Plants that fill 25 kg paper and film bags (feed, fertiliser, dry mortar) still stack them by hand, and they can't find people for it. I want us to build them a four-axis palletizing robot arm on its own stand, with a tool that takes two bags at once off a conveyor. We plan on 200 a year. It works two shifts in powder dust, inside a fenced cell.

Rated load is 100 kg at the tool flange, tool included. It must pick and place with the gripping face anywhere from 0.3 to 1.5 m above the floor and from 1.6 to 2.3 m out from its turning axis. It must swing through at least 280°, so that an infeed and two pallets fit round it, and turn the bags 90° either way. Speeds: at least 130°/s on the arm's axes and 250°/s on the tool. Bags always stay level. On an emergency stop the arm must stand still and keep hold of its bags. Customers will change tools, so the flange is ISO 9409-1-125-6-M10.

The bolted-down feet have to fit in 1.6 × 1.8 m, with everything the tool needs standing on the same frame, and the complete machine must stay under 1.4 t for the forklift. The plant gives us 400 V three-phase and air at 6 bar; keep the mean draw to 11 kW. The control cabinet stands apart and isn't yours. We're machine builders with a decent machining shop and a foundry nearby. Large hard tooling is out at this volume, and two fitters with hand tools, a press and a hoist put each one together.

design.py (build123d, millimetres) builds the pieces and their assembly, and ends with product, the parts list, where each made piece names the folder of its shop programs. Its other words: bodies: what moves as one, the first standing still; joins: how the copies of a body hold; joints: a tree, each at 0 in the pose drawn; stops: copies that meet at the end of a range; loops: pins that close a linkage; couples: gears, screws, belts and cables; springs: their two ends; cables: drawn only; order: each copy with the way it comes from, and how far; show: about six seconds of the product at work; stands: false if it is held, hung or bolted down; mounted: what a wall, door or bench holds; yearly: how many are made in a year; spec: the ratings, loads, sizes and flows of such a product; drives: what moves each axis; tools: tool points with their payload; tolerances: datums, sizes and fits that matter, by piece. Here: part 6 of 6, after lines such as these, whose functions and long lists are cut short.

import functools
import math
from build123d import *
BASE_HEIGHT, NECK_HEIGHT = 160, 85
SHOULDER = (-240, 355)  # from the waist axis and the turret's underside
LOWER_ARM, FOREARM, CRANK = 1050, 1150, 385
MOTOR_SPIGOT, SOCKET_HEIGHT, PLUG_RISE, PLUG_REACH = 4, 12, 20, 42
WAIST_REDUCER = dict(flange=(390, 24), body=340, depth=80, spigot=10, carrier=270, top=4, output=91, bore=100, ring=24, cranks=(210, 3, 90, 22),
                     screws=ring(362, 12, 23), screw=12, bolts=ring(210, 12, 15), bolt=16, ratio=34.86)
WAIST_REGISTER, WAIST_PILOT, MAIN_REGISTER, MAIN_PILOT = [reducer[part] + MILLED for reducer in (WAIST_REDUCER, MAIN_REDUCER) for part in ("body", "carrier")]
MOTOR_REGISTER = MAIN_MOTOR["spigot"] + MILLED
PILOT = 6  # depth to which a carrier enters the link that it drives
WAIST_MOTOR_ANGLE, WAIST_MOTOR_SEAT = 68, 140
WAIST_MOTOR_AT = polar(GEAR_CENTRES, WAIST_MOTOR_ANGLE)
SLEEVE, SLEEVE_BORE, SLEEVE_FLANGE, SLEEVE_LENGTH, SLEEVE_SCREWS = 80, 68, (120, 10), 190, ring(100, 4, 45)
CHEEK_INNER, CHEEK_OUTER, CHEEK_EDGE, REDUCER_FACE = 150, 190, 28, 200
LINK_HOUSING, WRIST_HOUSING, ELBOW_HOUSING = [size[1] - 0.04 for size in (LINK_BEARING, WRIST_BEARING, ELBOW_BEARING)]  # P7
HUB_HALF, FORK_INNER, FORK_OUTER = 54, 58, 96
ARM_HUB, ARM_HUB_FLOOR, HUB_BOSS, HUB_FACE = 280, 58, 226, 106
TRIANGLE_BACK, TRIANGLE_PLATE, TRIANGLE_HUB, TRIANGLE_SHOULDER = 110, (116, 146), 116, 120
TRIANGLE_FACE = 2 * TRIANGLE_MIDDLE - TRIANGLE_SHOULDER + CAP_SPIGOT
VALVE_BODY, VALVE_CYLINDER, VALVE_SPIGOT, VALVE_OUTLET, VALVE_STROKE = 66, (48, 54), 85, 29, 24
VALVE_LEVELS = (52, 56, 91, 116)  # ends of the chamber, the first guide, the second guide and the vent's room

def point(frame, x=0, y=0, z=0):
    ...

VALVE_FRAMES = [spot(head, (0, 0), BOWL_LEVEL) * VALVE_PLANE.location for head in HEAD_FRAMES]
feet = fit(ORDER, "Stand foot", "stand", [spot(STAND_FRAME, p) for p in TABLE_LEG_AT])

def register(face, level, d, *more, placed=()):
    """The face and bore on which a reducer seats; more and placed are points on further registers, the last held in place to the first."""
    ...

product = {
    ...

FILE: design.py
    "tolerances": {
        "Base": register(BASE_HEIGHT, BASE_HEIGHT - PILOT / 2, WAIST_PILOT, [0, -SLEEVE_FLANGE[0] / 2, BASE_HEIGHT - PILOT - SLEEVE_FLANGE[1] / 2]),
        # The waist motor's register is cut with the spindle clocked in on the reducer's, and so sets the gears' centres.
        "Turret": register(0, WAIST_REDUCER["spigot"] / 2, WAIST_REGISTER, *([SHOULDER[0], side * CHEEK_OUTER, SHOULDER[1] - MAIN_REGISTER / 2] for side in (1, -1)),
                           placed=[[WAIST_MOTOR_AT[0], WAIST_MOTOR_AT[1] - MOTOR_REGISTER / 2, WAIST_MOTOR_SEAT - MOTOR_SPIGOT]]),
        "Lower arm": register(HUB_FACE, HUB_FACE - PILOT / 2, MAIN_PILOT),
        "Crank": register(-HUB_FACE, PILOT / 2 - HUB_FACE, MAIN_PILOT),
        # The second seat of a back-to-back pair is held to the first within the 3 minutes of arc that taper rollers allow.
        "Triangle": {"general": "ISO 2768-mK", "datums": [[0, -WRIST_HOUSING / 2 - 5, TRIANGLE_BACK], [0, -WRIST_HOUSING / 2, TRIANGLE_SHOULDER + 5]],
                     "features": [{"at": [0, -WRIST_HOUSING / 2, TRIANGLE_FACE - 15], "size": "JS7", "position": 0.03}]},
        "Forearm": {"general": "ISO 2768-mK", "datums": [[0, -ELBOW_HOUSING / 2 - 5, -HUB_HALF], [0, -ELBOW_HOUSING / 2, 20 - HUB_HALF], [-FOREARM, -WRIST_HOUSING / 2, 20 - HUB_HALF]],
                    "features": [{"at": [x, -d / 2, HUB_HALF - 20], "size": "JS7", "position": 0.11} for x, d in ((0, ELBOW_HOUSING), (-FOREARM, WRIST_HOUSING))]},
        "together": [["Base", "Stand top"], ["Base", "Stop block"]],
    },
    "stands": False,  # it is anchored to the floor inside a fenced cell, whose gate switch guards the linkage
    "mounted": feet,
    "spec": {
        "grams": 1160000,  # an estimate: arm 700 kg, tool 45 kg, stand and table 345 kg, blower 70 kg
        # The 0.3 bar are a vacuum. Each valve joins its bowl either to the hose or, to drop the bag, to its vents.
        "flows": [{"of": "air", "bar": 0.3, "in": point(valve, z=-8), "out": point(valve, *outlet), "open": {f"valve {k}": opened}, "shut": {f"valve {k}": shut}, "bore": bore}
                  for k, valve in enumerate(VALVE_FRAMES, 1)
                  for outlet, opened, shut, bore in (((0, VALVE_SPIGOT - 4, VALVE_OUTLET), 0, -VALVE_STROKE, 20), ((VALVE_CYLINDER[0] / 2 - 3, 0, sum(VALVE_LEVELS[2:]) / 2), -VALVE_STROKE, 0, 16))],
        "volts": 400,
        "watts": 11000,
    },
}
